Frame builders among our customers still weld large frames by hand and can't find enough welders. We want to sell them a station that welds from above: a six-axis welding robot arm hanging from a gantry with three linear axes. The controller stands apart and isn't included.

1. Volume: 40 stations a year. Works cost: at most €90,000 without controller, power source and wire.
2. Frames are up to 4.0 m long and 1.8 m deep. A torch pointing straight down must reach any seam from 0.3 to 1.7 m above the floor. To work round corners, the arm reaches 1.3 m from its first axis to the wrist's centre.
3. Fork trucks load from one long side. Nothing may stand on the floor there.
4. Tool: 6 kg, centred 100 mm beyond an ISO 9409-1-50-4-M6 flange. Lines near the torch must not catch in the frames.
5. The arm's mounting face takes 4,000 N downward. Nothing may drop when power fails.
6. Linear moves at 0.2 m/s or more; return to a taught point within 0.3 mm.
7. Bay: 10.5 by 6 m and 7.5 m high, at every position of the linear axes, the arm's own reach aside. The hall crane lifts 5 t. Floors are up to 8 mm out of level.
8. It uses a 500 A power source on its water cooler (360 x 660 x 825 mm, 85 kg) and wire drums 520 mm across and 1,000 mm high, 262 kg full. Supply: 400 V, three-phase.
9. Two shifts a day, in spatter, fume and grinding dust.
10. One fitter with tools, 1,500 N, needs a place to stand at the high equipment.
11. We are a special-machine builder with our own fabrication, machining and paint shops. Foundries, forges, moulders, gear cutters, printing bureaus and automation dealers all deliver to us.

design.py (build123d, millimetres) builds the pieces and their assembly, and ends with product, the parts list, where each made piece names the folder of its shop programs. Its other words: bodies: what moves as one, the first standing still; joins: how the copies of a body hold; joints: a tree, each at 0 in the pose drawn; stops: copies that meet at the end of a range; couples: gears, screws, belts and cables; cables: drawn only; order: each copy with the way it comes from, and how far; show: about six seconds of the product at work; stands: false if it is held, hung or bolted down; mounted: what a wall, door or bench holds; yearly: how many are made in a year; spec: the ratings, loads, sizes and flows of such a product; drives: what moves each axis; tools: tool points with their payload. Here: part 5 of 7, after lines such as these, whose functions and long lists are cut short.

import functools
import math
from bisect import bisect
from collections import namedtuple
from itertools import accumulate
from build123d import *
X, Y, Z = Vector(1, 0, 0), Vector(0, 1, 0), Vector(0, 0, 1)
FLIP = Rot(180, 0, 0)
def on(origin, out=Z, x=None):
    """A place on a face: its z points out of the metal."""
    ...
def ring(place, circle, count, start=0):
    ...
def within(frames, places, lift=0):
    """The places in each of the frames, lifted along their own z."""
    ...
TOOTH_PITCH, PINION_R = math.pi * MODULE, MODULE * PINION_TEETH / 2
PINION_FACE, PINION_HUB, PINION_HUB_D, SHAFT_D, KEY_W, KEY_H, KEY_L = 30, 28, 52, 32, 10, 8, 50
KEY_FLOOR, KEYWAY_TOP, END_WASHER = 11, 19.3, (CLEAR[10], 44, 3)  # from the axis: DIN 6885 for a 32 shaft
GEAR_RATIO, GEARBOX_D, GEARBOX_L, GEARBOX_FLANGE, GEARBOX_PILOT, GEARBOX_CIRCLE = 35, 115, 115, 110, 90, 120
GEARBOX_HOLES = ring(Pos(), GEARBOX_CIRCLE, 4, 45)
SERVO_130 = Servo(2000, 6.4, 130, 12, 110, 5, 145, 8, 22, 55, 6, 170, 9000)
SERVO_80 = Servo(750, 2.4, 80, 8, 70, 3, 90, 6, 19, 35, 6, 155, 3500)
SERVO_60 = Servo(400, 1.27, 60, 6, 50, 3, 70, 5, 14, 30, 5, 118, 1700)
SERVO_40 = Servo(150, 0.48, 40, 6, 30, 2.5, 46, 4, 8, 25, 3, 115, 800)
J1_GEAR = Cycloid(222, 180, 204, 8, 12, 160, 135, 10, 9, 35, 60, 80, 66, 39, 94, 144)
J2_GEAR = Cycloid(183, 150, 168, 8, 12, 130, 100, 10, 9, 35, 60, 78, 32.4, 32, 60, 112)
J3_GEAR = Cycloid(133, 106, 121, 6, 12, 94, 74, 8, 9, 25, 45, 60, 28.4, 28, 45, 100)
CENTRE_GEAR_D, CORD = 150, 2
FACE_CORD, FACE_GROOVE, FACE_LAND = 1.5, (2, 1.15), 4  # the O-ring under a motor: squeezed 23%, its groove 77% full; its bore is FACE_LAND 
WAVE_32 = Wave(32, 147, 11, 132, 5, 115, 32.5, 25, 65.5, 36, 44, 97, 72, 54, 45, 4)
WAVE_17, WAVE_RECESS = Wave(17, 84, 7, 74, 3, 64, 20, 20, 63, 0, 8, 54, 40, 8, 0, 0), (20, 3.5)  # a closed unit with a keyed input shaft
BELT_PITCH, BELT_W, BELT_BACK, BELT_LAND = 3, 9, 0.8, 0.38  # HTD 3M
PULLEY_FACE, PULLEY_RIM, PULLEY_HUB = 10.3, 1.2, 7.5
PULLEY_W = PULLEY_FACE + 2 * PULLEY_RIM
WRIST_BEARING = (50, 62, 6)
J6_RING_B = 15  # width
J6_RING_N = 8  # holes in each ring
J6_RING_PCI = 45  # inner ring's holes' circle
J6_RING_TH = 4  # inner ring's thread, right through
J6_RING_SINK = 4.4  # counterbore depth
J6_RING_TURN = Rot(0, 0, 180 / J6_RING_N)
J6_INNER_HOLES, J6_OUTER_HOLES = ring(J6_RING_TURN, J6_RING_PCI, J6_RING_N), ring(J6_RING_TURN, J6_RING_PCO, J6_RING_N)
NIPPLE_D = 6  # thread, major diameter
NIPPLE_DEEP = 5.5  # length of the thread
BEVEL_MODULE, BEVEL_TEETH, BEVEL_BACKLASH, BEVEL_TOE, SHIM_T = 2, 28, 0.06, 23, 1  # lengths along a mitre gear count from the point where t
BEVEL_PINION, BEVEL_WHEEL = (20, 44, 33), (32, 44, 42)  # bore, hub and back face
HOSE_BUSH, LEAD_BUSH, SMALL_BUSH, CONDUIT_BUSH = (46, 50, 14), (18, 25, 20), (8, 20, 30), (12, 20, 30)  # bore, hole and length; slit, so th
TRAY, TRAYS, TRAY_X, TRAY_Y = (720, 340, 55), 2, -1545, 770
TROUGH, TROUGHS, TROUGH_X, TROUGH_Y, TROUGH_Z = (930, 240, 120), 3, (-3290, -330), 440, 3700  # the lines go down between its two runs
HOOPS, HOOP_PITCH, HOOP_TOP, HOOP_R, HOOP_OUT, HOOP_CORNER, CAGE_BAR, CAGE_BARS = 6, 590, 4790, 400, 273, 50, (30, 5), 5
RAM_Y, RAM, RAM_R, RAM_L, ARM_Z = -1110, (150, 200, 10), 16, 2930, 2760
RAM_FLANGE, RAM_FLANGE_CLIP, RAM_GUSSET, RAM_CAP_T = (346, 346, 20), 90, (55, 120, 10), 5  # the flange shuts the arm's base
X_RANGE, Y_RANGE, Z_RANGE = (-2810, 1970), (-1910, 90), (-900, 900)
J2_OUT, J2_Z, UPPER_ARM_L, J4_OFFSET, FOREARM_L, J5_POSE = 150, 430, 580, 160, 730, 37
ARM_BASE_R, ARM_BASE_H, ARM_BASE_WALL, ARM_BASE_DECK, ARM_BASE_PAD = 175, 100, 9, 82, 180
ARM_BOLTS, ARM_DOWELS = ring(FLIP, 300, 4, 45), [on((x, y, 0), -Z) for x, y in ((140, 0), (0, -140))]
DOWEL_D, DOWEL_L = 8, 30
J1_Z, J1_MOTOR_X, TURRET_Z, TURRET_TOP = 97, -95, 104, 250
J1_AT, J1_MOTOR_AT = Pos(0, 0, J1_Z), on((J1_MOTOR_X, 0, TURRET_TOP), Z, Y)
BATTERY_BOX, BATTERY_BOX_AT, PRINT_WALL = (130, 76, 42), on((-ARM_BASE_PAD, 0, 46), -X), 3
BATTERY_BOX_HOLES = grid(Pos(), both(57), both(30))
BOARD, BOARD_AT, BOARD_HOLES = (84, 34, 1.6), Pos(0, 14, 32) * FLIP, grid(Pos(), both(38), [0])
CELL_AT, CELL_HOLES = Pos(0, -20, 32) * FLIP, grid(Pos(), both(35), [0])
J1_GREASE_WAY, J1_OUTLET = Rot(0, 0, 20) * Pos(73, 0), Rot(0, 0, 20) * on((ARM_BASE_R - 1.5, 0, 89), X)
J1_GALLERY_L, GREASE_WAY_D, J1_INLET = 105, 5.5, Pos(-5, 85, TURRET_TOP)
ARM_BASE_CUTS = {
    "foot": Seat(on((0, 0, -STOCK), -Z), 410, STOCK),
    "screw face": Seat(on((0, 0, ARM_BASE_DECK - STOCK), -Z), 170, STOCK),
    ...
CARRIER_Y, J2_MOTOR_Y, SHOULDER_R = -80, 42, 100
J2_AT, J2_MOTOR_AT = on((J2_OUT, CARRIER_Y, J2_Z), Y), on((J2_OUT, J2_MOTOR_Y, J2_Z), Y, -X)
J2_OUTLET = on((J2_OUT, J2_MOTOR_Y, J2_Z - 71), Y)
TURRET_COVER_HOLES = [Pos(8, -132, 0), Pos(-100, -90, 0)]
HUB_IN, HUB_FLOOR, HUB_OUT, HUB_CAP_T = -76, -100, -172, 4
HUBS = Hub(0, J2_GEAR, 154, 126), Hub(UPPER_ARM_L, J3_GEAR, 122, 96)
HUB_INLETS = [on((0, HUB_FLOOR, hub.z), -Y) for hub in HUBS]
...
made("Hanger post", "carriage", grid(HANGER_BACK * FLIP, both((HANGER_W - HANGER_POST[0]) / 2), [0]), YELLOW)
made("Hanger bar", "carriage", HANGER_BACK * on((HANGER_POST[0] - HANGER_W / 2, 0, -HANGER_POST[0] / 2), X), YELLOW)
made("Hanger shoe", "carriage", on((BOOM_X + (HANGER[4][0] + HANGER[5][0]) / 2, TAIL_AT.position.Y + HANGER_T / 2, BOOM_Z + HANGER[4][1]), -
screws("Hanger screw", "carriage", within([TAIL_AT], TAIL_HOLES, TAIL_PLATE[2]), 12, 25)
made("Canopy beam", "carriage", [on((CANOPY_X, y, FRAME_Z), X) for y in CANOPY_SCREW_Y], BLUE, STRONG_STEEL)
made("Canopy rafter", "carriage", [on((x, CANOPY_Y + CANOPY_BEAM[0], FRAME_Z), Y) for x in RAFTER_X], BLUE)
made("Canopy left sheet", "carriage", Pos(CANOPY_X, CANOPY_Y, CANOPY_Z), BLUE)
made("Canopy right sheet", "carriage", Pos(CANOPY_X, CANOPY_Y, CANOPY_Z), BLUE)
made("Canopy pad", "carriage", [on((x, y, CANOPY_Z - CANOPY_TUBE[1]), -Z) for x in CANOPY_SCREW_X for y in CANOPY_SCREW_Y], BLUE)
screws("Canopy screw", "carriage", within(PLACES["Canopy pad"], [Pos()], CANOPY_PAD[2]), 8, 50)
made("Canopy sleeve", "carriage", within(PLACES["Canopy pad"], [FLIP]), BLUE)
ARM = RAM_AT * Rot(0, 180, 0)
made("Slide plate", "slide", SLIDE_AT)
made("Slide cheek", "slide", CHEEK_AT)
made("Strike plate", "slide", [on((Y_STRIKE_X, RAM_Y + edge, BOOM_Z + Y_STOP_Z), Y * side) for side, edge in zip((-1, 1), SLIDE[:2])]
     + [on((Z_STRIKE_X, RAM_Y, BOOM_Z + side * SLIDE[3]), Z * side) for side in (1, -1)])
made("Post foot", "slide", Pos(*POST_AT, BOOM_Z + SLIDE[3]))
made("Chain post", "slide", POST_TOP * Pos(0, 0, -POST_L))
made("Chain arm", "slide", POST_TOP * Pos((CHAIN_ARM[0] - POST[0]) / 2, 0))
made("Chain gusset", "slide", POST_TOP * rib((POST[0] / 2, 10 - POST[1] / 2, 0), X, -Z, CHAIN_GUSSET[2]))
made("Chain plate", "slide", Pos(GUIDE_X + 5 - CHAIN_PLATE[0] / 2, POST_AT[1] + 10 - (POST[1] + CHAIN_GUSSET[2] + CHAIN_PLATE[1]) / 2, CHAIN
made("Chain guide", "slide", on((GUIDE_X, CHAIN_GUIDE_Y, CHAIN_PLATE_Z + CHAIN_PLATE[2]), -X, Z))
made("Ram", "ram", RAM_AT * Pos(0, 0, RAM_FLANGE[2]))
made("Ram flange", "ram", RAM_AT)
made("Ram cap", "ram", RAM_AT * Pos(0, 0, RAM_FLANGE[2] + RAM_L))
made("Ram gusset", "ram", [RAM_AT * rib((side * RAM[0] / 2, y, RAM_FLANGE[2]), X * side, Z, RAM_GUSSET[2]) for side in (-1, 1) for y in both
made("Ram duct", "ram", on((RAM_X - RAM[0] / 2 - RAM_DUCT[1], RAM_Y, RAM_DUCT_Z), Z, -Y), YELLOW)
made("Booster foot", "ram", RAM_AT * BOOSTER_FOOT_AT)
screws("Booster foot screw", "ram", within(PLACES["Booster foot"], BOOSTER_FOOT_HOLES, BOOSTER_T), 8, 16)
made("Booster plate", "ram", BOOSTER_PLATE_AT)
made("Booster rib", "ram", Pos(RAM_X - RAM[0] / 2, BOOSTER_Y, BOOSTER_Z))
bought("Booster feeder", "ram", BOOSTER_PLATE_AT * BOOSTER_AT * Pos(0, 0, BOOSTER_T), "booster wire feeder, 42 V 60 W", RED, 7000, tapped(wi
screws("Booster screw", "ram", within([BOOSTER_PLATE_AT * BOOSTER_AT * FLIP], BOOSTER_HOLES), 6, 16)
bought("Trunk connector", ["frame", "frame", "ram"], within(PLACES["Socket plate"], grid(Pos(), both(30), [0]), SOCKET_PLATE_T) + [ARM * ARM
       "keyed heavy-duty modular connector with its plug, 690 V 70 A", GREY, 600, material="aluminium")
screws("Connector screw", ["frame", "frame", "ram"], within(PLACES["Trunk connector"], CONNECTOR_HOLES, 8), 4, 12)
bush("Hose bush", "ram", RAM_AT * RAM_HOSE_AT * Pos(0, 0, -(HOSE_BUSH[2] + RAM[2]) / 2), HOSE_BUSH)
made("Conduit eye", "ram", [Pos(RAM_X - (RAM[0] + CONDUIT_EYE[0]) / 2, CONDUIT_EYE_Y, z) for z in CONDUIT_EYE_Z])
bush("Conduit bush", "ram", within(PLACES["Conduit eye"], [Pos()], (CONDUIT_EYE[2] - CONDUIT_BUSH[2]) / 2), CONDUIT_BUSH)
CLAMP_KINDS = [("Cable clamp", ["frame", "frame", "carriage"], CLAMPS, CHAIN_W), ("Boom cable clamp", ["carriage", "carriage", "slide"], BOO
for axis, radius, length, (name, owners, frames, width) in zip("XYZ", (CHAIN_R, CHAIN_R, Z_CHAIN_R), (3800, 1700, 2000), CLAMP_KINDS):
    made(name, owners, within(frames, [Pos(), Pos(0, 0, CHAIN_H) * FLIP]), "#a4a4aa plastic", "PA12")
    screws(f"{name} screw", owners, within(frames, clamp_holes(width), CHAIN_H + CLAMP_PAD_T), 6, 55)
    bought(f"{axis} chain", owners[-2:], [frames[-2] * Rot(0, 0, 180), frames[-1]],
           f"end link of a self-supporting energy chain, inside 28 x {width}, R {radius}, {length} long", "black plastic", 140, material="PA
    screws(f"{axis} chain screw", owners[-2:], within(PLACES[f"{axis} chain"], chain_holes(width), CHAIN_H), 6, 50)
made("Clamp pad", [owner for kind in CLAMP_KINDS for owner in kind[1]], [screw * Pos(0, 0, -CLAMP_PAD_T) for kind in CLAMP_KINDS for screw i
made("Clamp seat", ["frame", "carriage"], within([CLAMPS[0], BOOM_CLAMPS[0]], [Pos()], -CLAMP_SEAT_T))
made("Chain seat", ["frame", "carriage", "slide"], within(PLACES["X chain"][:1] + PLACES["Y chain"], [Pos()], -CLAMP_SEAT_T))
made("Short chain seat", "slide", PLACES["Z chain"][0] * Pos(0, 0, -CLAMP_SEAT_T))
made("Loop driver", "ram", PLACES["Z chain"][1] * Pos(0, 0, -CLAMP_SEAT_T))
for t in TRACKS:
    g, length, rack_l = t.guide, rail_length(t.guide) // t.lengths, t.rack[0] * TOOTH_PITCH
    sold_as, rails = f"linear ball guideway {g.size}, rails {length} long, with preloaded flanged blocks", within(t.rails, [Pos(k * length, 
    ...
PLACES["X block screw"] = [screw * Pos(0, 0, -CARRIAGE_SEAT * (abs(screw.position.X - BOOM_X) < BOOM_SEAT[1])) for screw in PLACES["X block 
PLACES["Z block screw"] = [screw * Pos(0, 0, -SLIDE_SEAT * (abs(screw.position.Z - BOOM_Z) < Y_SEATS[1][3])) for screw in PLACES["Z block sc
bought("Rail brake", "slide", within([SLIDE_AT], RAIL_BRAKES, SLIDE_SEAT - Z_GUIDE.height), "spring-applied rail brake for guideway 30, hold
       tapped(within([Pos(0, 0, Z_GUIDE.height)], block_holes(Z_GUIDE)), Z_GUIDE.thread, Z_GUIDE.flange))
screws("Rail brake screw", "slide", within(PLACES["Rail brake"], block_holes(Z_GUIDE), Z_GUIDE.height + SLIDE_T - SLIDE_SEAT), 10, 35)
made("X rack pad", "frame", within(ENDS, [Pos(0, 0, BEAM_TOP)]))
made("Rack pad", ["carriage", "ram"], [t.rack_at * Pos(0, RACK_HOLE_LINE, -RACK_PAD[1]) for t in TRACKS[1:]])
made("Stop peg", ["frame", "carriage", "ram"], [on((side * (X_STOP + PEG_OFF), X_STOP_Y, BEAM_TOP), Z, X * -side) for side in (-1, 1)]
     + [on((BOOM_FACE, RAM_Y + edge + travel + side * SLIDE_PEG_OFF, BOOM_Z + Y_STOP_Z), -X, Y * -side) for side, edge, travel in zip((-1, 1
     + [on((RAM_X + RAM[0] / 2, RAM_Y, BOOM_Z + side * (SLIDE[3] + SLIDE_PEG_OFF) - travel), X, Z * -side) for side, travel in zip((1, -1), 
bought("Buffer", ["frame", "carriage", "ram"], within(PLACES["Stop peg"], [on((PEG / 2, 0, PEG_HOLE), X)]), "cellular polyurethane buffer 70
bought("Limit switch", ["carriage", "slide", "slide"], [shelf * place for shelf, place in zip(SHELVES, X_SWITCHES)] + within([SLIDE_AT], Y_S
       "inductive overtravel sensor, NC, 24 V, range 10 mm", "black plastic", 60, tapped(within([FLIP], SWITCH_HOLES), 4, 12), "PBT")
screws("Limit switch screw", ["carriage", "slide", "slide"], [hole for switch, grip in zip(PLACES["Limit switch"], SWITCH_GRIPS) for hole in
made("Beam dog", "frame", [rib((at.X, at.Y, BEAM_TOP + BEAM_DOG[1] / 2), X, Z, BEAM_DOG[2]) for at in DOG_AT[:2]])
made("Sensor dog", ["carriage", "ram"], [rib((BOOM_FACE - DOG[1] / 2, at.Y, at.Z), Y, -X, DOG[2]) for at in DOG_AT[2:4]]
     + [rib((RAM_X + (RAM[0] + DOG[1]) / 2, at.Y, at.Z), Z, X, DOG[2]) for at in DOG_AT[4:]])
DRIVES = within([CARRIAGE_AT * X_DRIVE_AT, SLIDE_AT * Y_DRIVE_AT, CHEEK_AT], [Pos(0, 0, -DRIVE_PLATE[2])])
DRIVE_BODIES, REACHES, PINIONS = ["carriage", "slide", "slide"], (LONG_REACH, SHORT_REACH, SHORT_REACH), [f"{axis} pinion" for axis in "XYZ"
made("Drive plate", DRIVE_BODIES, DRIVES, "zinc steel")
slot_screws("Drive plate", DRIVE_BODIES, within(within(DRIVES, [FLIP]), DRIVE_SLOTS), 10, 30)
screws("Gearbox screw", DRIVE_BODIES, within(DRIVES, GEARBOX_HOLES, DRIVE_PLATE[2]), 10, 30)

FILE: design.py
for kind, part in (("Long", slice(0, 1)), ("Short", slice(1, 3))):
    sold_as = f"planetary gearbox 115, {GEAR_RATIO} to 1, 300 N m, 540 at peak, {kind.lower()} output nose on taper rollers for 9 kN, shaft {SHAFT_D}"
    bought(f"{kind} gearbox case", DRIVE_BODIES[part], DRIVES[part], sold_as, GREY, 5200, tapped(GEARBOX_HOLES, 10, 18) + tapped(motor_holes(SERVO_130, Pos(0, 0, -GEARBOX_L) * FLIP), 8, 18))
    bought(f"{kind} gearbox output", PINIONS[part], DRIVES[part], sold_as, "bright steel", 2600, tapped([Pos(0, 0, REACHES[part][0] - 1)], 10, 22))
    bought(f"{kind} gearbox input", [f"{axis} rotor" for axis in "XYZ"[part]], DRIVES[part], sold_as, "bright steel", 400)
made("Pinion", PINIONS, [drive * Pos(0, 0, reach - PINION_FACE - PINION_HUB) for drive, reach in zip(DRIVES, REACHES)], "blackened steel", "case-hardening steel 16MnCr5")
bought("Pinion key", PINIONS, [drive * Pos(0, 0, reach - KEY_L - 3) for drive, reach in zip(DRIVES, REACHES)], "parallel key DIN 6885 B 10 x 8 x 50", "bright steel", 31)
made("End washer", PINIONS, within(PLACES["Pinion"], [Pos()], PINION_HUB + PINION_FACE), "zinc steel", STRONG_STEEL)
bought("End screw", PINIONS, within(PLACES["End washer"], [Pos()], END_WASHER[2]), "ISO7380 M10x20")

# Arm
SHOULDER = ARM * Pos(J2_OUT, 0, J2_Z)
ELBOW = SHOULDER * Pos(0, 0, UPPER_ARM_L)
FORE = ELBOW * Pos(0, 0, J4_OFFSET)
WRIST = FORE * WRIST_AT * Rot(0, -J5_POSE, 0)
TINES, J4_PLATE_AT, TOOL = within([FORE], SIDES), ELBOW * BARREL_FRONT, WRIST * on((TOOL_X, 0, 0), X, Z)
made("Arm base", "ram", ARM, BLACK, IRON)
screws("Arm screw", "ram", within([ARM], ARM_BOLTS, RAM_FLANGE[2]), 16, 45)

bought("Arm dowel", "ram", within([ARM], ARM_DOWELS, -DOWEL_L / 2), f"ISO2338 {DOWEL_D}x{DOWEL_L}")
bought("Tube seal", "ram", ARM * ARM_BASE_CUTS["way"].at, "rotary shaft seal 50 x 72 x 8, type A, nbr", "black rubber", 37, material="rubber")
made("Battery box", "ram", ARM * BATTERY_BOX_AT, "black plastic", "PA12")
screws("Battery box screw", "ram", within(PLACES["Battery box"], BATTERY_BOX_HOLES, 4), 4, 12)
made("Battery board", "ram", ARM * BATTERY_BOX_AT * BOARD_AT, "green plastic", "FR4")
bought("Encoder battery", "ram", ARM * BATTERY_BOX_AT * CELL_AT, "primary encoder battery 3.6 V 2.4 Ah in a fused holder with lead", "black plastic", 28, material="PP")
bought("Board screw", "ram", within(PLACES["Battery board"], BOARD_HOLES, BOARD[2]) + within(PLACES["Encoder battery"], CELL_HOLES, 2), "TAPPING 2.9x9.5")
made("Turret", "turret", ARM, ORANGE, IRON)
made("Cable tube", "turret", ARM * Pos(0, 0, TURRET_TOP), "aluminium", ALU)
made("Turret cover", "turret", ARM * Pos(0, 0, TURRET_TOP), ORANGE, "PA12")
screws("Turret cover screw", "turret", within(PLACES["Turret cover"], TURRET_COVER_HOLES, 4), 4, 10)
made("Upper arm", "upper arm", SHOULDER, ORANGE, IRON)
HUB_FACES = [SHOULDER * on((0, HUB_OUT, hub.z), -Y) for hub in HUBS]
made("Shoulder cap", "upper arm", HUB_FACES[0], ORANGE, ALU)
made("Elbow cap", "upper arm", HUB_FACES[1], ORANGE, ALU)
screws("Hub cap screw", "upper arm", [hole for hub, face in zip(HUBS, HUB_FACES) for hole in cap_holes(hub, face * Pos(0, 0, HUB_CAP_T))], 5, 12)
made("Hose cover", "upper arm", SHOULDER * HOSE_COVER_AT, ORANGE, "PA12")
screws("Hose cover screw", "upper arm", within(PLACES["Hose cover"], HOSE_COVER_HOLES, 4), 4, 10)
made("Elbow", "elbow", ELBOW, ORANGE, CAST_ALU)
bush("Lead bush", "elbow", ELBOW * LEAD_WAY_AT * Pos(0, 0, -LEAD_BUSH[2]), LEAD_BUSH)
bush("Small bush", "elbow", ELBOW * J3_LEAD_AT * Pos(0, 0, -SMALL_BUSH[2]), SMALL_BUSH)

# Servos; each frame lies on the motor's face, z along its shaft
MOTORS = dict(zip("XYZ", within(DRIVES, [Pos(0, 0, -GEARBOX_L)])), J1=ARM * J1_MOTOR_AT * FLIP, J2=ARM * J2_MOTOR_AT * FLIP, J3=ELBOW * J3_MOTOR_AT * FLIP,
              J4=J4_PLATE_AT * J4_MOTOR_AT * Pos(0, 0, ROLL_PLATE[2]) * FLIP, J5=TINES[0] * Pos(*WRIST_MOTOR), J6=TINES[1] * Pos(*WRIST_MOTOR))
MOTOR_BODIES = dict(zip(MOTORS, DRIVE_BODIES + ["turret", "turret", "elbow", "elbow", "forearm", "forearm"]))
SERVOS = [("Track servo", SERVO_130, ["X", "Y", "Z"], GREY, 25), ("Turret servo", SERVO_130, ["J1", "J2"], ORANGE, 25), ("Elbow servo", SERVO_80, ["J3"], ORANGE, 20),
          ("Roll servo", SERVO_60, ["J4"], BLACK, 12), ("Wrist servo", SERVO_40, ["J5", "J6"], BLACK, 10)]
for name, servo, axes, finish, screw_l in SERVOS:
    encoder = "battery-less multi-turn absolute encoder" if name == "Track servo" else "absolute encoder"
    sold_as = f"AC servo motor {servo.flange}, {servo.watts} W, {servo.torque} N m, to {6000 if servo.flange < 80 else 4500} rpm, with shaft seal, 24 V spring brake and {encoder}"
    places, owners = [MOTORS[axis] for axis in axes], [MOTOR_BODIES[axis] for axis in axes]
    bought(f"{name} stator", owners, places, sold_as, finish, round(0.55 * servo.grams))
    bought(f"{name} rotor", [f"{axis} rotor" for axis in axes], places, sold_as, "bright steel", round(0.25 * servo.grams), servo.shaft > 14 and tapped([Pos(0, 0, servo.shaft_l)], 6, 16))
    bought(f"{name} brake", owners, places, sold_as, finish, round(0.16 * servo.grams))
    bought(f"{name} encoder", owners, places, sold_as, finish, round(0.04 * servo.grams))
    screws(f"{name} screw", owners, [hole * FLIP for hole in within(places, motor_holes(servo), -servo.plate)], servo.screw, screw_l)

# Cycloidal reducers of J1 to J3. Their grease is shut in by the lip seal, two O-rings, and flange sealant under the carrier
CYCLOIDS = [("J1", J1_GEAR, ARM * J1_AT, "turret", "ram", SERVO_130, "hollow cycloidal reducer 50C, 120 to 1, 490 N m", J1_Z - ARM_BASE_DECK),
            ("J2", J2_GEAR, ARM * J2_AT, "turret", "upper arm", SERVO_130, "cycloidal reducer 60N, 121 to 1, 600 N m", CARRIER_Y - HUB_FLOOR),
            ("J3", J3_GEAR, ELBOW * J3_AT, "elbow", "upper arm", SERVO_80, "cycloidal reducer 25N, 121 to 1, 245 N m", CARRIER_Y - HUB_FLOOR)]
MOTOR_Z = dict(J1=TURRET_TOP - J1_Z, J2=J2_MOTOR_Y - CARRIER_Y, J3=J3_MOTOR_Y - CARRIER_Y)
PINION_SCREW_L = dict(J1=16, J2=20, J3=35)
for axis, gear, at, case_on, carrier_on, servo, sold_as, wall in CYCLOIDS:
    bought(f"{axis} reducer case", case_on, at, sold_as, ORANGE, round(0.0013 * gear.flange ** 2 * gear.length, -2))
    bought(f"{axis} reducer carrier", carrier_on, at, sold_as, "bright steel", round(0.3 * gear.carrier ** 2, -2), tapped(carrier_holes(gear, FLIP), gear.out_screw, 18))
    bought(f"{axis} reducer seal", case_on, at * Pos(0, 0, 5), sold_as, "brown rubber", 20, material="rubber FKM")
    bought(f"{axis} reducer pinion", f"{axis} rotor", MOTORS[axis] * FLIP * Pos(0, 0, -MOTOR_Z[axis]), sold_as, "bright steel", 250)
    screws(f"{axis} pinion screw", f"{axis} rotor", PLACES[f"{axis} reducer pinion"][0] * Pos(0, 0, gear.pinion_from) * FLIP, 6, PINION_SCREW_L[axis])
    bought(f"{axis} O-ring", case_on, at * Pos(0, 0, gear.seat + 6.35), f"ORING {gear.body - 1.6 * CORD:g}x{CORD}")
    bought(f"{axis} motor O-ring", case_on, MOTORS[axis] * Pos(0, 0, FACE_GROOVE[1] / 2), f"ORING {servo.pilot + FACE_LAND}x{FACE_CORD}")
    screws(f"{axis} case screw", case_on, case_holes(gear, at * Pos(0, 0, gear.flange_from) * FLIP), gear.screw, 5 * gear.screw)
    screws(f"{axis} carrier screw", carrier_on, carrier_holes(gear, at * Pos(0, 0, -wall) * FLIP), gear.out_screw, wall + 15)
bought("J1 centre gear", "J1 centre gear", ARM * J1_AT, CYCLOIDS[0][6], "bright steel", 1600)
bought("Grease nipple", ["turret", "upper arm", "upper arm"], [ARM * J1_INLET] + within([SHOULDER], HUB_INLETS), "grease nipple M6, DIN 71412 A, straight", "zinc steel", 3.1, tapped([Pos()], NIPPLE_D, NIPPLE_DEEP, True))
bought("J1 grease plug", "ram", ARM * J1_OUTLET * Pos(0, 0, -1), "ISO4026 M12x12")  # the plugs are set with thread sealant
bought("Grease plug", ["turret", "elbow"], within([ARM * J2_OUTLET, ELBOW * J3_OUTLET], [Pos()], -1), "ISO4026 M8x8")

# Elbow: J4 drive and wire feeder
J4_AT = J4_PLATE_AT * Pos(0, 0, J4_PLATE_T + BELT_CASE_T)
ADAPTER_AT, J4_BELT_Z = FORE * on((ROOT_X - ADAPTER_T, 0, 0), X), J4_PLATE_T + 1 + PULLEY_HUB + PULLEY_W / 2
made("J4 motor plate", "elbow", J4_PLATE_AT, ORANGE)
made("Belt case", "elbow", J4_PLATE_AT * Pos(0, 0, J4_PLATE_T), ORANGE, CAST_ALU)
screws("Belt case screw", "elbow", within([J4_AT], BELT_CASE_HOLES, WAVE_32.plate), 5, 90)
dowels("Belt case dowel", "elbow", within([J4_PLATE_AT], CASE_DOWELS, -CASE_DOWEL_IN), CASE_DOWEL)
bought("Tension plug", "elbow", PLACES["Belt case"][0] * TENSION_PORT * Pos(0, 0, -1), "ISO4026 M12x12")
made("Motor hood", "elbow", J4_PLATE_AT * MOTOR_HOOD_AT, ORANGE, "PA12")
made("Roll motor plate", "elbow", J4_PLATE_AT * MOTOR_HOOD_AT, "zinc steel")
slot_screws("Roll plate", "elbow", within(PLACES["Roll motor plate"], ROLL_PLATE_SLOTS, ROLL_PLATE[2]), 5, 12)
made("Belt hatch", "elbow", J4_PLATE_AT * Pos(HATCH_AT, 0) * FLIP, ORANGE, "PA12")
screws("Hood screw", "elbow", within(PLACES["Motor hood"], MOTOR_HOOD_HOLES, 4) + within(PLACES["Belt hatch"], HATCH_HOLES, 4), 4, 8)
FEEDER_BASE = ELBOW * BARREL_REAR * FEEDER_AT
made("Feeder plate", "elbow", ELBOW * BARREL_REAR, GREY, "aluminium 5052-H32")
bought("Wire feeder", "elbow", FEEDER_BASE * Pos(0, 0, FEEDER_PLATE_T), "four-roll robot wire feeder, 42 V 100 W", "#781418 paint", 4800, tapped([hole * FLIP for hole in FEEDER_HOLES], 6, 14))
made("Feeder shelf", "elbow", PLACES["Wire feeder"][0] * on((0, -FEEDER[1] / 2 - 1, (FEEDER_FOOT + FEEDER[2]) / 2), -Y), GREY, "aluminium 5052-H32")
screws("Feeder plate screw", "elbow", within(PLACES["Feeder plate"], BARREL_HOLES, FEEDER_PLATE_T), 6, 20)
screws("Feeder screw", "elbow", [FEEDER_BASE * hole * FLIP for hole in FEEDER_HOLES], 6, 20)

# Strain wave units of J4 to J6; those of J5 and J6 face each other in the fork
WRIST_REDUCERS = within(TINES, [WRIST_AT * Pos(0, 0, J5_OUT_Y + WAVE_17.out_z - TINE_Y) * FLIP])
for name, wave, housings, outputs, fixed, turning, inputs, grams, kind in (
        ("Roll reducer", WAVE_32, [J4_AT * Rot(0, 0, 15)], [ADAPTER_AT * Pos(0, 0, -WAVE_32.out_z)], "elbow", "forearm", "J4 input", (2500, 850, 290), "hollow unit 32, 50 to 1, 76 N m, bore 36"),
        ("Wrist reducer", WAVE_17, WRIST_REDUCERS, [WRIST * on((0, side * (J5_OUT_Y + WAVE_17.out_z), 0), Y * -side) for side in (1, -1)], "forearm", ["wrist", "bevel shaft"], ["J5 input", "J6 input"],
         (582, 260, 18), "closed unit 17 with input shaft 8, 50 to 1, 16 N m, 0.15 N m to run empty")):
    sold_as = f"strain wave reducer, {kind}"
    bought(f"{name} housing", fixed, housings, sold_as, ORANGE, grams[0])
    bought(f"{name} output", turning, outputs, sold_as, "bright steel", grams[1], tapped(ring(Pos(0, 0, wave.out_z), wave.out_circle, 12), wave.screw, 1.6 * wave.screw))
    bought(f"{name} input", inputs, housings, sold_as, "bright steel", grams[2], wave.bore and tapped(ring(Pos(0, 0, wave_input_end(wave)) * FLIP, wave.in_circle, 6), wave.in_screw, 1.6 * wave.in_screw))
screws("J4 case screw", "elbow", within([J4_AT], J4_CASE_HOLES, WAVE_32.plate), 5, 20)
screws("J4 output screw", "forearm", ring(ADAPTER_AT * Pos(0, 0, ADAPTER_T + 2), WAVE_32.out_circle, 12), 5, 20)
screws("J5 case screw", "forearm", ring(WRIST_REDUCERS[0] * FLIP, WAVE_17.circle, 12), 3, 12)
screws("J5 output screw", "wrist", ring(WRIST * on((0, J5_OUT_Y - 6, 0), -Y), WAVE_17.out_circle, 12), 3, 10)
screws("J6 case screw", "forearm", ring(WRIST_REDUCERS[1] * FLIP, WAVE_17.circle, 12), 3, 12)

# Belts
BELT_LIFT, BELT_CENTRES = BELT_Y - TINE_Y, math.hypot(FOREARM_L - WRIST_MOTOR[0], WRIST_MOTOR[1])
BELT_LEAN, J4_WEB = Rot(0, 0, -math.degrees(math.asin(WRIST_MOTOR[1] / BELT_CENTRES))), 7
bought("Roll motor pulley", "J4 rotor", MOTORS["J4"] * Pos(0, 0, ROLL_PLATE[2] + J4_BELT_Z), "timing pulley HTD 3M, 40 teeth, 9 mm belt, one flange, bore 14, keyway", "aluminium", 45, tapped([pulley_screw_at(SERVO_60)], 4, 5), "aluminium")
bought("Wrist pulley", ["J5 rotor", "J6 rotor", "J6 input"], within([MOTORS["J5"], MOTORS["J6"], TINES[1] * WRIST_AT], [Pos(0, 0, BELT_LIFT)]),
       "timing pulley HTD 3M, 30 teeth, 9 mm belt, bore 8, keyway", "aluminium", 24, tapped([pulley_screw_at(SERVO_40)], 4, 5), "aluminium")
bought("J5 input pulley", "J5 input", TINES[0] * WRIST_AT * Pos(0, 0, BELT_LIFT), "timing pulley HTD 3M, 48 teeth, 9 mm belt, bore 8, keyway", "aluminium", 55, tapped([pulley_screw_at(SERVO_40)], 4, 5), "aluminium")
bought("Pulley set screw", ["J4 rotor", "J5 rotor", "J6 rotor", "J6 input", "J5 input"],
       within(PLACES["Roll motor pulley"], [pulley_screw_at(SERVO_60)]) + within(PLACES["Wrist pulley"] + PLACES["J5 input pulley"], [pulley_screw_at(SERVO_40)]), "ISO4026 M4x5")
# J4's pulleys have one flange each, on opposite sides, so that both slide into the belt
bought("J4 input pulley", "J4 input", PLACES["Roll reducer input"], "timing pulley HTD 3M, 60 teeth, 9 mm belt, one flange, hub bore 54", "aluminium", 45, material="aluminium")
screws("J4 pulley screw", "J4 input", ring(PLACES["J4 input pulley"][0] * Pos(0, 0, wave_input_end(WAVE_32) - J4_WEB) * FLIP, WAVE_32.in_circle, 6), 4, 12)
for axis, owner, at, length in (("J4", "elbow", J4_PLATE_AT * Pos(J4_CENTRES, 0, J4_BELT_Z) * Rot(0, 0, 180), 390),
                                ("J5", "forearm", MOTORS["J5"] * Pos(0, 0, BELT_LIFT) * BELT_LEAN, 849), ("J6", "forearm", MOTORS["J6"] * Pos(0, 0, BELT_LIFT) * BELT_LEAN, 822)):
    bought(f"{axis} belt", owner, at, f"timing belt round-tooth 3 mm, 9 wide, endless, {length} long, {length // BELT_PITCH} teeth", "black rubber", round(length / 50), material="rubber", flexible=True)

# Forearm, wrist and torch
JOURNAL_AT, SLEEVE_AT = WRIST * on((0, 0, 0), -Y), WRIST * on((0, 0, 0), X, Z)
made("Forearm adapter", "forearm", ADAPTER_AT, ORANGE, ALU)
made("J4 sleeve", "forearm", ADAPTER_AT, "black plastic", "PA12")
made("Forearm", "forearm", FORE, ORANGE, CAST_ALU)
screws("Forearm screw", "forearm", within([ADAPTER_AT], ROOT_HOLES, ADAPTER_T + ROOT_T), 6, 25)
made("Wrist motor plate", "forearm", [MOTORS["J5"], MOTORS["J6"]], "zinc steel")
slot_screws("Motor plate", "forearm", within(PLACES["Wrist motor plate"], MOTOR_PLATE_HOLES, MOTOR_PLATE[2]), 4, 12)
made("Belt cover", "forearm", TINES, ORANGE, CAST_ALU)
screws("Belt cover screw", "forearm", within(TINES, BELT_COVER_HOLES, COVER_SCREW_SEAT), 4, 40)
made("Wrist journal", "bevel shaft", JOURNAL_AT, "blackened steel", "steel C45")
screws("Journal screw", "bevel shaft", within(within([JOURNAL_AT], JOURNAL_HOLES, J5_OUT_Y - JOURNAL_WEB), [FLIP]), 3, 8)
for part, owner, grams in (("inner", "bevel shaft", 14), ("outer", "wrist", 23)):
    bought(f"Wrist bearing {part} ring", owner, JOURNAL_AT * Pos(0, 0, J5_OUT_Y - 1.5 - WRIST_BEARING[2]), "sealed ball bearing 6710, 50 x 62 x 6", "bright steel", grams, material="bearing steel")
MITRE = f"stock mitre gear, module {BEVEL_MODULE}, {BEVEL_TEETH} teeth, hardened and lapped, finished bore"
bought("Bevel shim", "bevel shaft", JOURNAL_AT * Pos(0, 0, BEVEL_PINION[2]), "shim ring DIN 988 20 x 28 x 1", "bright steel", 2.4)
bought("Bevel key", "bevel shaft", JOURNAL_AT * Pos(0, 0, BEVEL_TOE + 0.5), "parallel key DIN 6885 B 6 x 6 x 8", "bright steel", 2.3)
bought("Bevel pinion", "bevel shaft", JOURNAL_AT, f"{MITRE} 20 with keyway", "bright steel", 135)
bought("Wheel shim", "flange", SLEEVE_AT * Pos(0, 0, BEVEL_WHEEL[2]), "shim ring 32 x 38 x 1", "bright steel", 2.6)
bought("Bevel wheel", "flange", SLEEVE_AT, f"{MITRE} 32 with two tapped holes", "bright steel", 145, tapped(BEVEL_SCREWS, 5, 6))
bought("Bevel set screw", "flange", within([SLEEVE_AT], BEVEL_SCREWS), "ISO4026 M5x8")
made("Wrist", "wrist", WRIST, ORANGE, ALU)
made("Wrist liner", "wrist", WRIST, "black plastic", "PA12")
bought("Liner ring", "wrist", SLEEVE_AT * Pos(0, 0, BEVEL_TOE - 0.4 * LINER_RING[1]), "ORING {}x{}".format(*LINER_RING))
made("J6 sleeve", "flange", SLEEVE_AT, "blackened steel", "steel C45")
CROSSED_ROLLERS = "bolted crossed roller bearing 35 x 95 x 15, static 22.3 kN, sealed on both sides"
bought("J6 bearing outer ring", "wrist", WRIST * J6_AT * J6_RING_TURN, CROSSED_ROLLERS, "ground steel", 371, material="bearing steel")
bought("J6 bearing inner ring", "flange", WRIST * J6_AT * J6_RING_TURN, CROSSED_ROLLERS, "ground steel", 249, tapped(ring(Pos(0, 0, J6_RING_B), J6_RING_PCI, J6_RING_N), J6_RING_TH, J6_RING_B), "bearing steel")
screws("J6 bearing screw", "wrist", within([WRIST * J6_AT], J6_OUTER_HOLES, J6_RING_B - J6_RING_SINK), 4, 20)
screws("J6 sleeve screw", "flange", within([WRIST * J6_AT * FLIP], J6_INNER_HOLES, TOOL_WEB), 4, 16)
screws("J6 output screw", "flange", within([WRIST * J6_AT], J6_INNER_HOLES, J6_RING_B + TOOL_WEB), 4, 16)
made("Tool flange", "flange", TOOL * Pos(0, 0, -TOOL_FLANGE_T), ORANGE, ALU)
TORCH = "water-cooled robot MIG torch 500 A"
NECK_AT = TOOL * Pos(0, 0, SENSOR_L + HOLDER_L)
bought("Collision sensor", "flange", TOOL, "torch mount with collision sensor, NC, 24 V", "#86868a paint", 750, tapped(within([Pos(0, 0, SENSOR_L)], HOLDER_HOLES), 4, 12), "aluminium")
bought("Torch holder", "flange", TOOL * Pos(0, 0, SENSOR_L), TORCH, "#3c3c44 plastic", 600, material="aluminium")
bought("Torch neck", "flange", NECK_AT, TORCH, "#6462a4 plastic", 350, material="copper")
bought("Gas nozzle", "flange", NECK_AT * Pos(NECK_R, 0, NECK_L) * Rot(0, NECK_BEND, 0) * Pos(-NECK_R, 0, 35), TORCH, "grey steel", 120, material="copper")
screws("Torch screw", "flange", within([TOOL], TOOL_HOLES, 8), 6, 20)
screws("Holder screw", "flange", within(PLACES["Torch holder"], HOLDER_HOLES, 12), 4, 20)


# ======== Joins

def welded(name, *others):
    """Each copy to its share of each other piece's copies; (name, numbers) picks them."""
    mine, joins = names(*name) if isinstance(name, tuple) else names(name), []
    for other in others:
        theirs = names(*other) if isinstance(other, tuple) else names(other)
        count = max(len(mine), len(theirs))
        joins += [[mine[k * len(mine) // count], theirs[k * len(theirs) // count], "weld"] for k in range(count)]
    return joins


JOINS = [  # MAG fillet, butt and plug welds; sheets are stitched, and the feeder's aluminium bracket is TIG welded
    *welded("Column wall", "Base plate", "Cap plate", "Foot gusset", ("Column wall", [2, 3, 4, 1, 6, 7, 8, 5]), *[("Column diaphragm", [k, k + 3]) for k in (1, 2, 3)]),
    *welded("Foot gusset", "Base plate"), *welded("Cap gusset", "Cap plate", ("Column wall", [2, 4, 6, 8])),
    *welded(("Bottom flange", [1]), ("Bottom flange", [2])), *welded(("Top flange", [1]), ("Top flange", [2])), *welded(("Beam web", [1, 2, 3, 4]), ("Beam web", [3, 4, 5, 6])),
    *welded("Bottom flange", "Beam web", "Beam diaphragm", "Beam end plate", "Beam pad"), *welded("Top flange", "Beam web", "Beam end plate", "X rack pad", ("Stop peg", [2, 1])),
    *welded("Beam diaphragm", *[("Beam web", [k + side for k in (1, 1, 1, 3, 3, 3, 3, 5, 5, 5)]) for side in (0, 1)]), *welded(("Beam web", [1, 2, 5, 6]), "Lifting boss", "Beam end plate"),
    *welded("X rail pad", ("Top flange", [2, 1, 2, 1])), *welded("Trough arm", ("Beam web", [6, 6, 6, 6, 4, 4, 4, 4, 4, 2, 2, 2])), *welded("Backing strip", "Top flange"),

    *welded(("Tray arm", [1, 2, 3, 4]), ("Bottom flange", [2])), *welded("Tray hanger", ("Tray arm", range(5, 13)), ("Bottom flange", [1])),
    *welded("Cover rib", "End cover", "Cover floor"), *welded("Cover joist", "End cover", ("Cover rib", [1, 3]), ("Cover rib", [2, 4])), *welded("Duct lid", "Riser duct"),
    *welded("End cover", "Cover end", "Cover floor"), *welded("Cover gusset", "Cover floor", "Cover foot"), *welded("Cover foot", "Cover floor"), *welded("Tray end", ("Tray", [1, TRAYS])),
    *welded("Duct stay", "Riser duct", ("Column wall", [7])), *welded("Socket plate", "Riser duct"), *welded("Trough inlet", "Inlet end", ("Trough", [2 * TROUGHS])),
    *welded("Platform mount", ("Platform bearer", [1]), ("Platform joist", [1]), "Platform gusset", "Platform deck"), *welded("Platform joist", ("Platform bearer", [1]), ("Platform bearer", [2])),
    *welded("Platform deck", "Platform bearer", "Platform joist", "Platform gusset", "Hand rail", "Short hand rail", "Lower post",
             "Front toe board", "Side toe board", "Short toe board", "End toe board"),
    *welded("Knee rail", "Hand rail", "Lower post", "Upper post"), *welded("Upper post", "Hand rail"), *welded("Short knee rail", "Short hand rail"),
    *welded("Ladder stile", "Ladder foot", "Ladder stay"), *welded("Ladder stay", ("Platform bearer", [2])),
    *[join for k in (1, 2) for join in welded(("Ladder stile", [k]), "Ladder rung", "Cage hoop")], *welded("Cage bar", *[("Cage hoop", [k + 1]) for k in range(HOOPS)]),
    *welded("Jack block", "Carriage plate"), *welded(("Striker", [1]), "Source shelf"), *welded("Drum shelf", ("Striker", [2]), "Drum post", "Mast"),
    *welded("Mast arm", "Mast top", "Mast strut", "Mast gusset"), *welded("Mast gusset", "Mast top"), *welded("Mast rod", ("Mast strut", [1, 2]), "Conduit hook"),
    *welded("Boom", "Boom foot", "Boom gusset", "Boom cap", "Boom tail plate", "Y rail pad", ("Rack pad", [1]), ("Stop peg", [3, 4])), *welded("Boom gusset", "Boom foot"),
    *welded("Hanger plate", "Hanger post", "Hanger bar", "Hanger shoe"),
    *welded("Canopy rafter", ("Canopy beam", [1]), ("Canopy beam", [2])), *welded("Canopy beam", ("Canopy sleeve", [1, 3, 2, 4])),
    *welded("Canopy left sheet", "Canopy beam", ("Canopy rafter", [1, 2, 3])), *welded("Canopy right sheet", "Canopy beam", ("Canopy rafter", [4, 5, 6, 7])),
    *welded("Beam dog", ("Top flange", [2, 1])), *welded("Boom", ("Sensor dog", [1, 2]), ("Clamp seat", [2]), ("Chain seat", [2])), *welded("Ram", ("Sensor dog", [3, 4]), "Loop driver", "Conduit eye"),
    *welded(("Clamp seat", [1]), ("Trough", [2 * TROUGHS])), *welded(("Chain seat", [1]), ("Tray", [TRAYS + 1])), *welded(("Chain seat", [3]), "Chain plate"), *welded("Short chain seat", "Chain guide"), *welded("Mast nut", "Mast"),
    *welded("Slide plate", "Slide cheek", "Post foot", "Strike plate"), *welded("Chain post", "Post foot", "Chain arm", "Chain gusset"), *welded("Chain arm", "Chain gusset", "Chain guide"), *welded("Chain plate", "Chain gusset", "Chain guide"),
    *welded("Ram", "Ram flange", "Ram cap", "Ram gusset", "Ram duct", "Z rail pad", ("Rack pad", [2]), ("Stop peg", [5, 6])),
    *welded("Ram gusset", "Ram flange"), *welded("Booster rib", "Booster plate"), *welded("Booster foot", "Booster plate", "Booster rib"), *welded("Feeder shelf", "Feeder plate"),
    ["Wire drum-1", "Drum shelf-1", "rests"], *[[copy, "Arm base-1", "press"] for copy in names("Arm dowel") + names("Tube seal")],
    *[[copy, "Carriage plate-1", "press"] for copy in names("Boom dowel")], *[[copy, "Elbow-1", "press"] for copy in names("Belt case dowel")],
    *[[copy, f"X rack pad-{1 if place.position.X > 0 else 2}", "press"] for copy, place in zip(names("X rack dowel"), PLACES["X rack dowel"])],
    *[[copy, f"Rack pad-{k}", "press"] for k, axis in ((1, "Y"), (2, "Z")) for copy in names(f"{axis} rack dowel")],
    # retaining compound
    ["Cable tube-1", "Turret-1", "glue"], ["Bevel wheel-1", "J6 sleeve-1", "glue"], ["Wrist bearing outer ring-1", "Wrist-1", "glue"],
    *[[f"{name}-1", "Wrist journal-1", "glue"] for name in ("Wrist bearing inner ring", "Bevel pinion", "Bevel key")],
    # elastic adhesive, which lets go for service
    ["J4 sleeve-1", "Forearm adapter-1", "glue"], ["Wrist liner-1", "Wrist-1", "glue"], ["Hose bush-1", "Ram-1", "glue"], ["Lead bush-1", "Elbow-1", "glue"], ["Small bush-1", "Elbow-1", "glue"],
    *[[copy, eye, "glue"] for copy, eye in zip(names("Conduit bush"), names("Conduit eye"))],
]


# ======== Order of assembly

def toward(place, way=Z):
    return [round(v, 6) + 0.0 for v in (place * Pos(way)).position - place.position]


def put(name, way=Z, only=None, travel=60, singly=False):
    """Steps that bring copies in from a way given in the piece's own axes."""
    steps = {}
    for copy in names(name, only):
        origin = toward(PLACES[name][int(copy.rpartition("-")[2]) - 1], way)
        steps.setdefault(copy if singly else tuple(origin), {"put": [], "from": origin, "travel": travel})["put"].append(copy)
    return list(steps.values())


def put_from_the_side(name, lift, middle_y):
    """Steps for screws under an overhang: in sideways along y, then down into their holes, or up if lift is negative."""
    return [{"put": [copy], "path": [[0, 0, lift], [0, math.copysign(200, place.position.Y - middle_y), 0]]} for copy, place in zip(names(name), PLACES[name])]


def put_unit(pieces, way=Z, k=1, travel=120):
    return [{"put": [f"{piece}-{k}" for piece in pieces], "from": toward(PLACES[pieces[0]][k - 1], way), "travel": travel}]


def aside(group, way, travel, *steps):
    """A group that is built on the bench, then brought in from a way in the product's axes."""
    return [{"group": group, "steps": sum(steps, [])}, {"put": [f"@{group}"], "from": list(way), "travel": travel}]


def nth(k, count):
    return list(range((k - 1) * count + 1, k * count + 1))


def servo_parts(name):
    return [f"{name} {part}" for part in ("stator", "rotor", "brake", "encoder")]


def wave_parts(name):
    return [f"{name} {part}" for part in ("housing", "output", "input")]


def column_steps(k):
    first, *others = nth(k, 4)
    return aside(f"column {k}", Z, 100, put("Base plate", Z, [k]), put("Column wall", Y, [first]), put("Column diaphragm", Y, nth(k, 3)), put("Column wall", Z, others),
                 put("Cap plate", Z, [k]), put("Foot gusset", X, nth(k, 4)), put("Cap gusset", X, nth(k, 4)))


def track_steps(axis):
    return put(f"{axis} rail", singly=True) + put(f"{axis} rail screw") + put(f"{axis} rack") + put(f"{axis} rack screw") + put(f"{axis} rack dowel")


def drive_steps(k):
    gearbox = [f"{'Long' if k == 1 else 'Short'} gearbox {part}" for part in ("case", "output", "input")]
    return aside(f"drive {k}", toward(DRIVES[k - 1], -Z), 130, put_unit(gearbox, Z, max(k - 1, 1)), put("Drive plate", Z, [k], 130), put("Gearbox screw", Z, nth(k, 4)),
                 put("Pinion key", X, [k]), put("Pinion", Z, [k], 70), put("End washer", Z, [k]), put("End screw", Z, [k]), put_unit(servo_parts("Track servo"), -Z, k), put("Track servo screw", Z, nth(k, 4)))


def cycloid_steps(axis):
    parts = [f"{axis} reducer {part}" for part in ("case", "carrier", "seal")] + ["J1 centre gear"] * (axis == "J1")
    return aside(f"{axis} reducer", toward(PLACES[parts[0]][0], -Z), 130, put_unit(parts), put(f"{axis} O-ring")) + put(f"{axis} case screw")


def motor_steps(axis, servo, k):
    motor = aside(f"{axis} motor", toward(MOTORS[axis], -Z), 90, put_unit(servo_parts(servo), Z, k), put(f"{axis} reducer pinion", -Z), put(f"{axis} pinion screw"))
    return put(f"{axis} motor O-ring", -Z) + motor + put(f"{servo} screw", Z, nth(k, 4), 30)


def drive_screw_steps(k):
    return put("Drive plate washer", Z, nth(k, 4), 10) + put("Drive plate screw", Z, nth(k, 4), 40)


def chain_steps(axis):
    """The chain's two ends, and the clamps on its lines."""
    kind = "XYZ".index(axis)
    name, _, frames, _ = CLAMP_KINDS[kind]
    steps = put(f"{axis} chain", Y, singly=True) + put(f"{axis} chain screw")
    for k in range(1, len(frames) + 1):
        steps += put(name, Z, [2 * k - 1], 30) + put(name, -Z, [2 * k], 30) + put("Clamp pad", Z, nth(3 * kind + k, 2), 30) + put(f"{name} screw", Z, nth(k, 2))
    return steps


def wrist_motor_steps(k):
    return aside(f"wrist motor {k}", toward(TINES[k - 1]), 140, put_unit(servo_parts("Wrist servo"), Z, k), put("Wrist motor plate", Z, [k]), put("Wrist servo screw", Z, nth(k, 2)),
                 put("Wrist pulley", Z, [k]), put("Pulley set screw", Z, [k + 1]))


def belt_step(axis):
    return [{"put": [f"{axis} belt-1"], "in_place": "wound"}]  # an endless belt: it is looped over its pulleys while the motor stands slack in its slots


FOREARM_STEPS = aside(
    "forearm", toward(FORE, X), 60, put("Forearm"), put("Wrist", X, travel=150), put_unit(wave_parts("Wrist reducer"), -Z), put("J5 case screw"), put("J5 output screw", travel=100),
    aside("J6 reducer", toward(JOURNAL_AT), 90, put_unit(wave_parts("Wrist reducer"), Z, 2), put("Wrist journal", -Z), put("Journal screw"),
          put_unit(["Wrist bearing inner ring", "Wrist bearing outer ring"], -Z), put("Bevel shim", -Z), put("Bevel key", X), put("Bevel pinion", -Z)), put("J6 case screw"),
    aside("J6 shaft", toward(SLEEVE_AT), 100, put_unit(["J6 bearing inner ring", "J6 bearing outer ring"]), put("J6 sleeve", -Z), put("J6 sleeve screw"),
          put("Wheel shim", -Z), put("Bevel wheel", -Z), put("Bevel set screw")), put("J6 bearing screw"),
    put("J5 input pulley"), put("Wrist pulley", Z, [3]), put("Pulley set screw", Z, [4, 5]), wrist_motor_steps(1), wrist_motor_steps(2), belt_step("J5"), belt_step("J6"), put("Motor plate washer"), put("Motor plate screw"),
    aside("liner", toward(WRIST, -X), 70, put("Wrist liner"), put("Liner ring")), put("Tool flange"), put("J6 output screw"))
ELBOW_STEPS = aside(
    "elbow", toward(ELBOW, Y), 60, put("Elbow"), put("Lead bush"), put("Small bush"), put("Grease plug", Z, [2]), cycloid_steps("J3"), put("Belt case dowel"), put("J4 motor plate"),
    aside("belt case", toward(J4_AT), 60, put("Belt case"), aside("J4 reducer", toward(J4_AT), 80, put_unit(wave_parts("Roll reducer")), put("J4 input pulley", -Z), put("J4 pulley screw")),
          put("J4 case screw"), put("J4 belt", -Z)), put("Belt case screw", travel=100),
    aside("J4 motor", toward(J4_PLATE_AT, -Z), 160, put("Roll motor plate"), put_unit(servo_parts("Roll servo"), -Z), put("Roll servo screw"), put("Roll motor pulley"), put("Pulley set screw", Z, [1])),
    put("Roll plate washer", travel=160), put("Roll plate screw", travel=160), put("Tension plug"), put("Motor hood", travel=140), put("Belt hatch", -X), put("Hood screw", travel=140),
    put("Forearm adapter"), put("J4 output screw"), put("J4 sleeve", travel=130),
    aside("feeder bracket", toward(FEEDER_BASE), 60, put("Feeder plate"), put("Feeder shelf", Y)), put("Feeder plate screw"), put("Wire feeder"), put("Feeder screw", travel=30),
    motor_steps("J3", "Elbow servo", 1))
ARM_STEPS = aside(
    "arm", -Z, 100, put("Turret"), put("Grease nipple", Z, [1]), put("Grease plug", Z, [1]), cycloid_steps("J1"),
    aside("arm base", Z, 60, put("Arm base"), put("Tube seal"), put("J1 grease plug")), put("J1 carrier screw", travel=120), put("Cable tube", travel=180), put("Arm dowel"),
    motor_steps("J1", "Turret servo", 1), put("Turret cover"), put("Turret cover screw", travel=80), cycloid_steps("J2"), motor_steps("J2", "Turret servo", 2),
    put("Upper arm", -Y), put("J2 carrier screw", travel=120), ELBOW_STEPS, put("J3 carrier screw", travel=120), put("Grease nipple", Z, [2, 3], 90), put("Shoulder cap"), put("Elbow cap"), put("Hub cap screw"),
    FOREARM_STEPS, put("Forearm screw"), put("Belt cover"), put("Belt cover screw"), put("Hose cover"), put("Hose cover screw"),
    aside("battery box", toward(ARM * BATTERY_BOX_AT), 60, put("Battery box"), put("Battery board"), put("Encoder battery"), put("Board screw")), put("Battery box screw"),
    put("Trunk connector", Z, [3]), put("Connector screw", Z, [5, 6]))
ORDER = sum([
    column_steps(1), column_steps(2), put_from_the_side("Levelling screw", -110, 0), put("Levelling collar"),
    aside("beam", Z, 200, put("Bottom flange", singly=True), put("Beam diaphragm", Y), put("Beam web", -Z, singly=True),
          aside("top flange", Z, 60, put("Backing strip"), put("Top flange", singly=True)), put("Beam end plate"), put("Beam pad", -Z), put("Tray hanger", -Z),
          put("Lifting boss"), put("X rail pad", singly=True), put("X rack pad", singly=True), put("Stop peg", Z, [1, 2]), put("Beam dog", Y), put("Tray arm", Y), put("Trough arm"), track_steps("X")),
    put_from_the_side("Cap washer", 10, 0), put_from_the_side("Cap bolt", 160, 0), put("Cap nut", -Z), put("Buffer", Z, [1, 2]), *[put("X block", X, nth(k, 2), 4000) for k in (1, 2, 3, 4)],
    aside("duct", Y, 100, put("Riser duct"), put("Socket plate"), put("Duct lid"), put("Duct stay", -Z)), put("Trunk connector", Z, [1, 2]), put("Connector screw", Z, nth(1, 4)), put("Emergency stop"), put("Emergency stop screw"),
    put("Work lead socket"), put("Gas coupling"), put("Coupling screw"), put("Earth washer"), put("Earth lug"), put("Earth screw"), put("Entry frame"), put("Entry frame screw"),
    put("Trough", Y, singly=True), put("Trough inlet", Y), put("Inlet end"), put("Edge guard"), put("Clamp seat", Z, [1]), put("Trough screw"),
    put("Tray", Z, range(3, 7), singly=True), put("Chain seat", Z, [1]), put("Tray screw", Z, range(9, 25)),
    aside("platform", X, 100, put("Platform bearer", Y), put("Platform joist", -Y), put("Platform mount", -Z), put("Platform deck"), put("Platform gusset", Y),
          put("Front toe board", Y), put("Side toe board", Y), put("Short toe board", Y), put("End toe board", Y), put("Lower post"), put("Knee rail"), put("Upper post"),
          put("Hand rail"), put("Short hand rail"), put("Short knee rail")), put("Platform screw"),
    aside("ladder", Y, 100, put("Ladder foot"), put("Ladder stile"), put("Ladder rung", X), put("Ladder stay"), put("Cage hoop", Y), put("Cage bar", -X)),
    *[aside(f"end cover {k}", Z, 200, put("End cover", Z, [k]), put("Cover rib", -Y, nth(k, 2)), put("Cover joist", -Y, nth(k, 3)),
            put("Cover floor", -Z, [k]), put("Cover end", Y, [k]), put("Cover foot", -Y, [k]), put("Cover gusset", Y, nth(k, 2))) for k in (1, 2)], put("End cover screw"),
    aside("carriage", Z, 100, put("Carriage plate"), put("Jack block"), put("Boom dowel")), put("X block screw"),
    drive_steps(1), drive_screw_steps(1), aside("jack screw", Y, 60, put("Jack screw"), put("Jack nut", -Z)), put("Lubricator"), put("Lubricator screw"),
    aside("boom", Z, 100, put("Boom foot"), put("Boom", Y), put("Boom gusset", X), put("Boom cap"), put("Boom tail plate", -Z), put("Y rail pad"), put("Rack pad", Z, [1]), put("Stop peg", Z, [3, 4]),
          put("Sensor dog", Y, [1, 2]), put("Clamp seat", Z, [2]), put("Chain seat", Z, [2]), put("Upper Y rail"), track_steps("Y"), put("Y block", -X, [3, 4], 2900), put("Y block", -X, [1, 2], 2300), put("Buffer", Z, [3, 4])), put("Boom screw"),
    aside("hanger", Y, 60, put("Hanger plate"), put("Hanger post", -Y), put("Hanger bar", X), put("Hanger shoe")), put("Hanger screw"), chain_steps("X"),
    aside("upper tray", -X, 1300, put("Tray", Z, [1, 2], singly=True), put("Tray end", Z, [1])), put("Tray end", Z, [2]), put("Tray screw", Z, range(1, 9)),
    aside("slide", -X, 200, put("Slide plate"), put("Slide cheek", X), put("Post foot"), put("Chain post"), put("Chain arm"), put("Chain gusset", X), put("Chain plate", -Y), put("Chain guide", -Z),
          put("Chain seat", Z, [3]), put("Short chain seat"), put("Strike plate"), put("Limit switch", Z, [3, 4, 5, 6]), put("Limit switch screw", Z, nth(2, 4) + nth(3, 4)),
          aside("ram", -X, 200, put("Ram"), put("Ram flange", -Z), put("Ram cap"), put("Ram gusset", Y), put("Z rail pad"), put("Rack pad", Z, [2]), put("Stop peg", Z, [5, 6]),
                put("Sensor dog", Y, [3, 4]), put("Ram duct", -Y), put("Loop driver"), put("Conduit eye", -X), put("Conduit bush"), put("Hose bush"), track_steps("Z"),
                put("Z block", X, [1, 3], 1800), put("Rail brake", X, travel=1600), put("Z block", X, [2, 4], 1400), put("Buffer", Z, [5, 6])), put("Z block screw"), put("Rail brake screw")),
    put("Y block screw"), drive_steps(2), drive_screw_steps(2), drive_steps(3), drive_screw_steps(3),
    chain_steps("Y"), chain_steps("Z"),
    aside("canopy", -Z, 1500, put("Canopy rafter", -Y), put("Canopy beam", -X, [1]), put("Canopy beam", X, [2]), put("Canopy sleeve"), put("Canopy left sheet"), put("Canopy right sheet")), put("Canopy pad"), put("Canopy screw"),
    aside("power source", Z, 200, put("Source shelf"), put("Striker", -Y, [1]), put("Limit switch", Z, [1]), put("Limit switch screw", Z, [1, 2]), put("Power source"), put("Power source screw")),
    aside("drum shelf", Z, 200, put("Drum shelf"), put("Striker", Y, [2]), put("Drum post"), put("Mast"), put("Mast nut"), put("Limit switch", Z, [2]), put("Limit switch screw", Z, [3, 4])), put("Shelf screw"), put("Wire drum", travel=300),
    aside("mast head", Z, 250, put("Mast top"), put("Mast arm", Y), put("Mast gusset", Z), put("Mast strut"), put("Mast rod", Y), put("Conduit hook", X)), put("Mast screw"),
    ARM_STEPS, put_from_the_side("Arm screw", 60, RAM_Y),
    aside("booster bracket", -X, 200, put("Booster foot"), put("Booster plate", -X), put("Booster rib", -X)), put("Booster foot screw"), put("Booster feeder"), put("Booster screw"),
    put("Collision sensor"), put("Torch screw", travel=80), put_unit(["Torch holder", "Torch neck", "Gas nozzle"]), put("Holder screw", travel=80),
], [])


# ======== Motion

def hinge(name, parent, child, place, way=Z, span=None):
    return {"name": name, "type": "hinge", "on": parent, "moves": child, "at": list(place.position), "axis": toward(place, way), **({"range": span} if span else {})}


def geared(follows, drive, ratio, follower, driver):
    return {"follows": follows, "drive": drive, "ratio": ratio, "between": [follower, driver], "unit": True}


def belted(axis, drive, follower, driver):
    return {"follows": f"{axis} rotor", "drive": drive, "between": [follower, driver], "belt": f"{axis} belt-1"}


JOINTS = [
    *[{"name": name, "type": "slide", "on": parent, "moves": child, "at": list(PLACES[f"{name} block"][0].position), "axis": list(way), "range": span}
      for name, parent, child, way, span in (("X", "frame", "carriage", X, X_RANGE), ("Y", "carriage", "slide", Y, Y_RANGE), ("Z", "slide", "ram", Z, Z_RANGE))],
    hinge("J1", "ram", "turret", ARM * J1_AT, Z, [-170, 170]),
    # With J1 near 0 the booster feeder is in J2's way beyond 115, a zone that the controller bars: for the whole swing the arm first turns aside and opens its elbow
    hinge("J2", "turret", "upper arm", SHOULDER, Y, [-100, 157]) | {"after": {"J1": -90, "J3": -50}},
    hinge("J3", "upper arm", "elbow", ELBOW, Y, [-90, 80]),
    hinge("J4", "elbow", "forearm", J4_AT, Z, [-155, 155]), hinge("J5", "forearm", "wrist", WRIST, Y, [J5_POSE - 137, J5_POSE + 134]), hinge("J6", "wrist", "flange", WRIST * J6_AT, Z, [-220, 220]),
    *[hinge(pinion, owner, pinion, drive) for pinion, owner, drive in zip(PINIONS, DRIVE_BODIES, DRIVES)],
    hinge("J1 centre gear", "turret", "J1 centre gear", ARM * J1_AT), hinge("J4 input", "elbow", "J4 input", J4_AT), hinge("J5 input", "forearm", "J5 input", WRIST_REDUCERS[0], -Z),
    hinge("J6 input", "forearm", "J6 input", WRIST_REDUCERS[1], -Z), hinge("bevel shaft", "wrist", "bevel shaft", JOURNAL_AT),
    *[hinge(f"{axis} rotor", MOTOR_BODIES[axis], f"{axis} rotor", place) for axis, place in MOTORS.items()],
]
GEARBOXES = [("Long", 1), ("Short", 1), ("Short", 2)]
COUPLES = [
    *[{"follows": f"{axis} pinion", "drive": axis, "ratio": -Vector(toward(drive, Y)).dot(way) * math.degrees(1 / PINION_R), "between": [pinion, f"{axis} rack-1"]}
      for axis, drive, way, pinion in zip("XYZ", DRIVES, (X, Y, -Z), names("Pinion"))],
    *[geared(f"{axis} rotor", f"{axis} pinion", GEAR_RATIO, f"{kind} gearbox input-{k}", f"{kind} gearbox output-{k}") for axis, (kind, k) in zip("XYZ", GEARBOXES)],
    geared("J1 centre gear", "J1", -32, "J1 centre gear-1", "J1 reducer carrier-1"), geared("J1 rotor", "J1 centre gear", -3.75, "J1 reducer pinion-1", "J1 centre gear-1"),
    geared("J2 rotor", "J2", -121, "J2 reducer pinion-1", "J2 reducer carrier-1"), geared("J3 rotor", "J3", 121, "J3 reducer pinion-1", "J3 reducer carrier-1"),
    geared("J4 input", "J4", -50, "Roll reducer input-1", "Roll reducer output-1"), belted("J4", "J4 input", "Roll motor pulley-1", "J4 input pulley-1"),
    geared("J5 input", "J5", -50, "Wrist reducer input-1", "Wrist reducer output-1"), belted("J5", "J5 input", "Wrist pulley-1", "J5 input pulley-1"),
    # The bevel shaft's turn counts from the wrist. J6's motor also has to follow each turn of J5, which the controller adds; the couple has J6's share only
    {"follows": "bevel shaft", "drive": "J6", "ratio": -1, "between": ["Bevel pinion-1", "Bevel wheel-1"]},
    geared("J6 input", "bevel shaft", -50, "Wrist reducer input-2", "Wrist reducer output-2"), belted("J6", "J6 input", "Wrist pulley-2", "Wrist pulley-3"),
]
# At the joint: rated and peak (N or N m), and speed. A rack drive gives 6.4 N m x 35 x 0.94 / 0.03 m, and the controller limits its peak to 8 kN for the gearbox's nose; an arm joint the lesser of what its motor gives and its reducer bears.
# Less what the empty reducer takes, the wrist's motors give (0.48 x 1.6 x 0.95 - 0.15) x 50 = 29 N m at J5 and (0.48 x 0.95 - 0.15) x 50 x 0.97 = 15 N m at J6.
RATINGS = dict(X=(7000, 8000, 250), Y=(7000, 8000, 250), Z=(7000, 8000, 250), J1=(490, 1225, 190), J2=(600, 1500, 190), J3=(230, 612, 190), J4=(66, 200, 400), J5=(16, 34, 400), J6=(11, 32, 700))
SEAM = 900
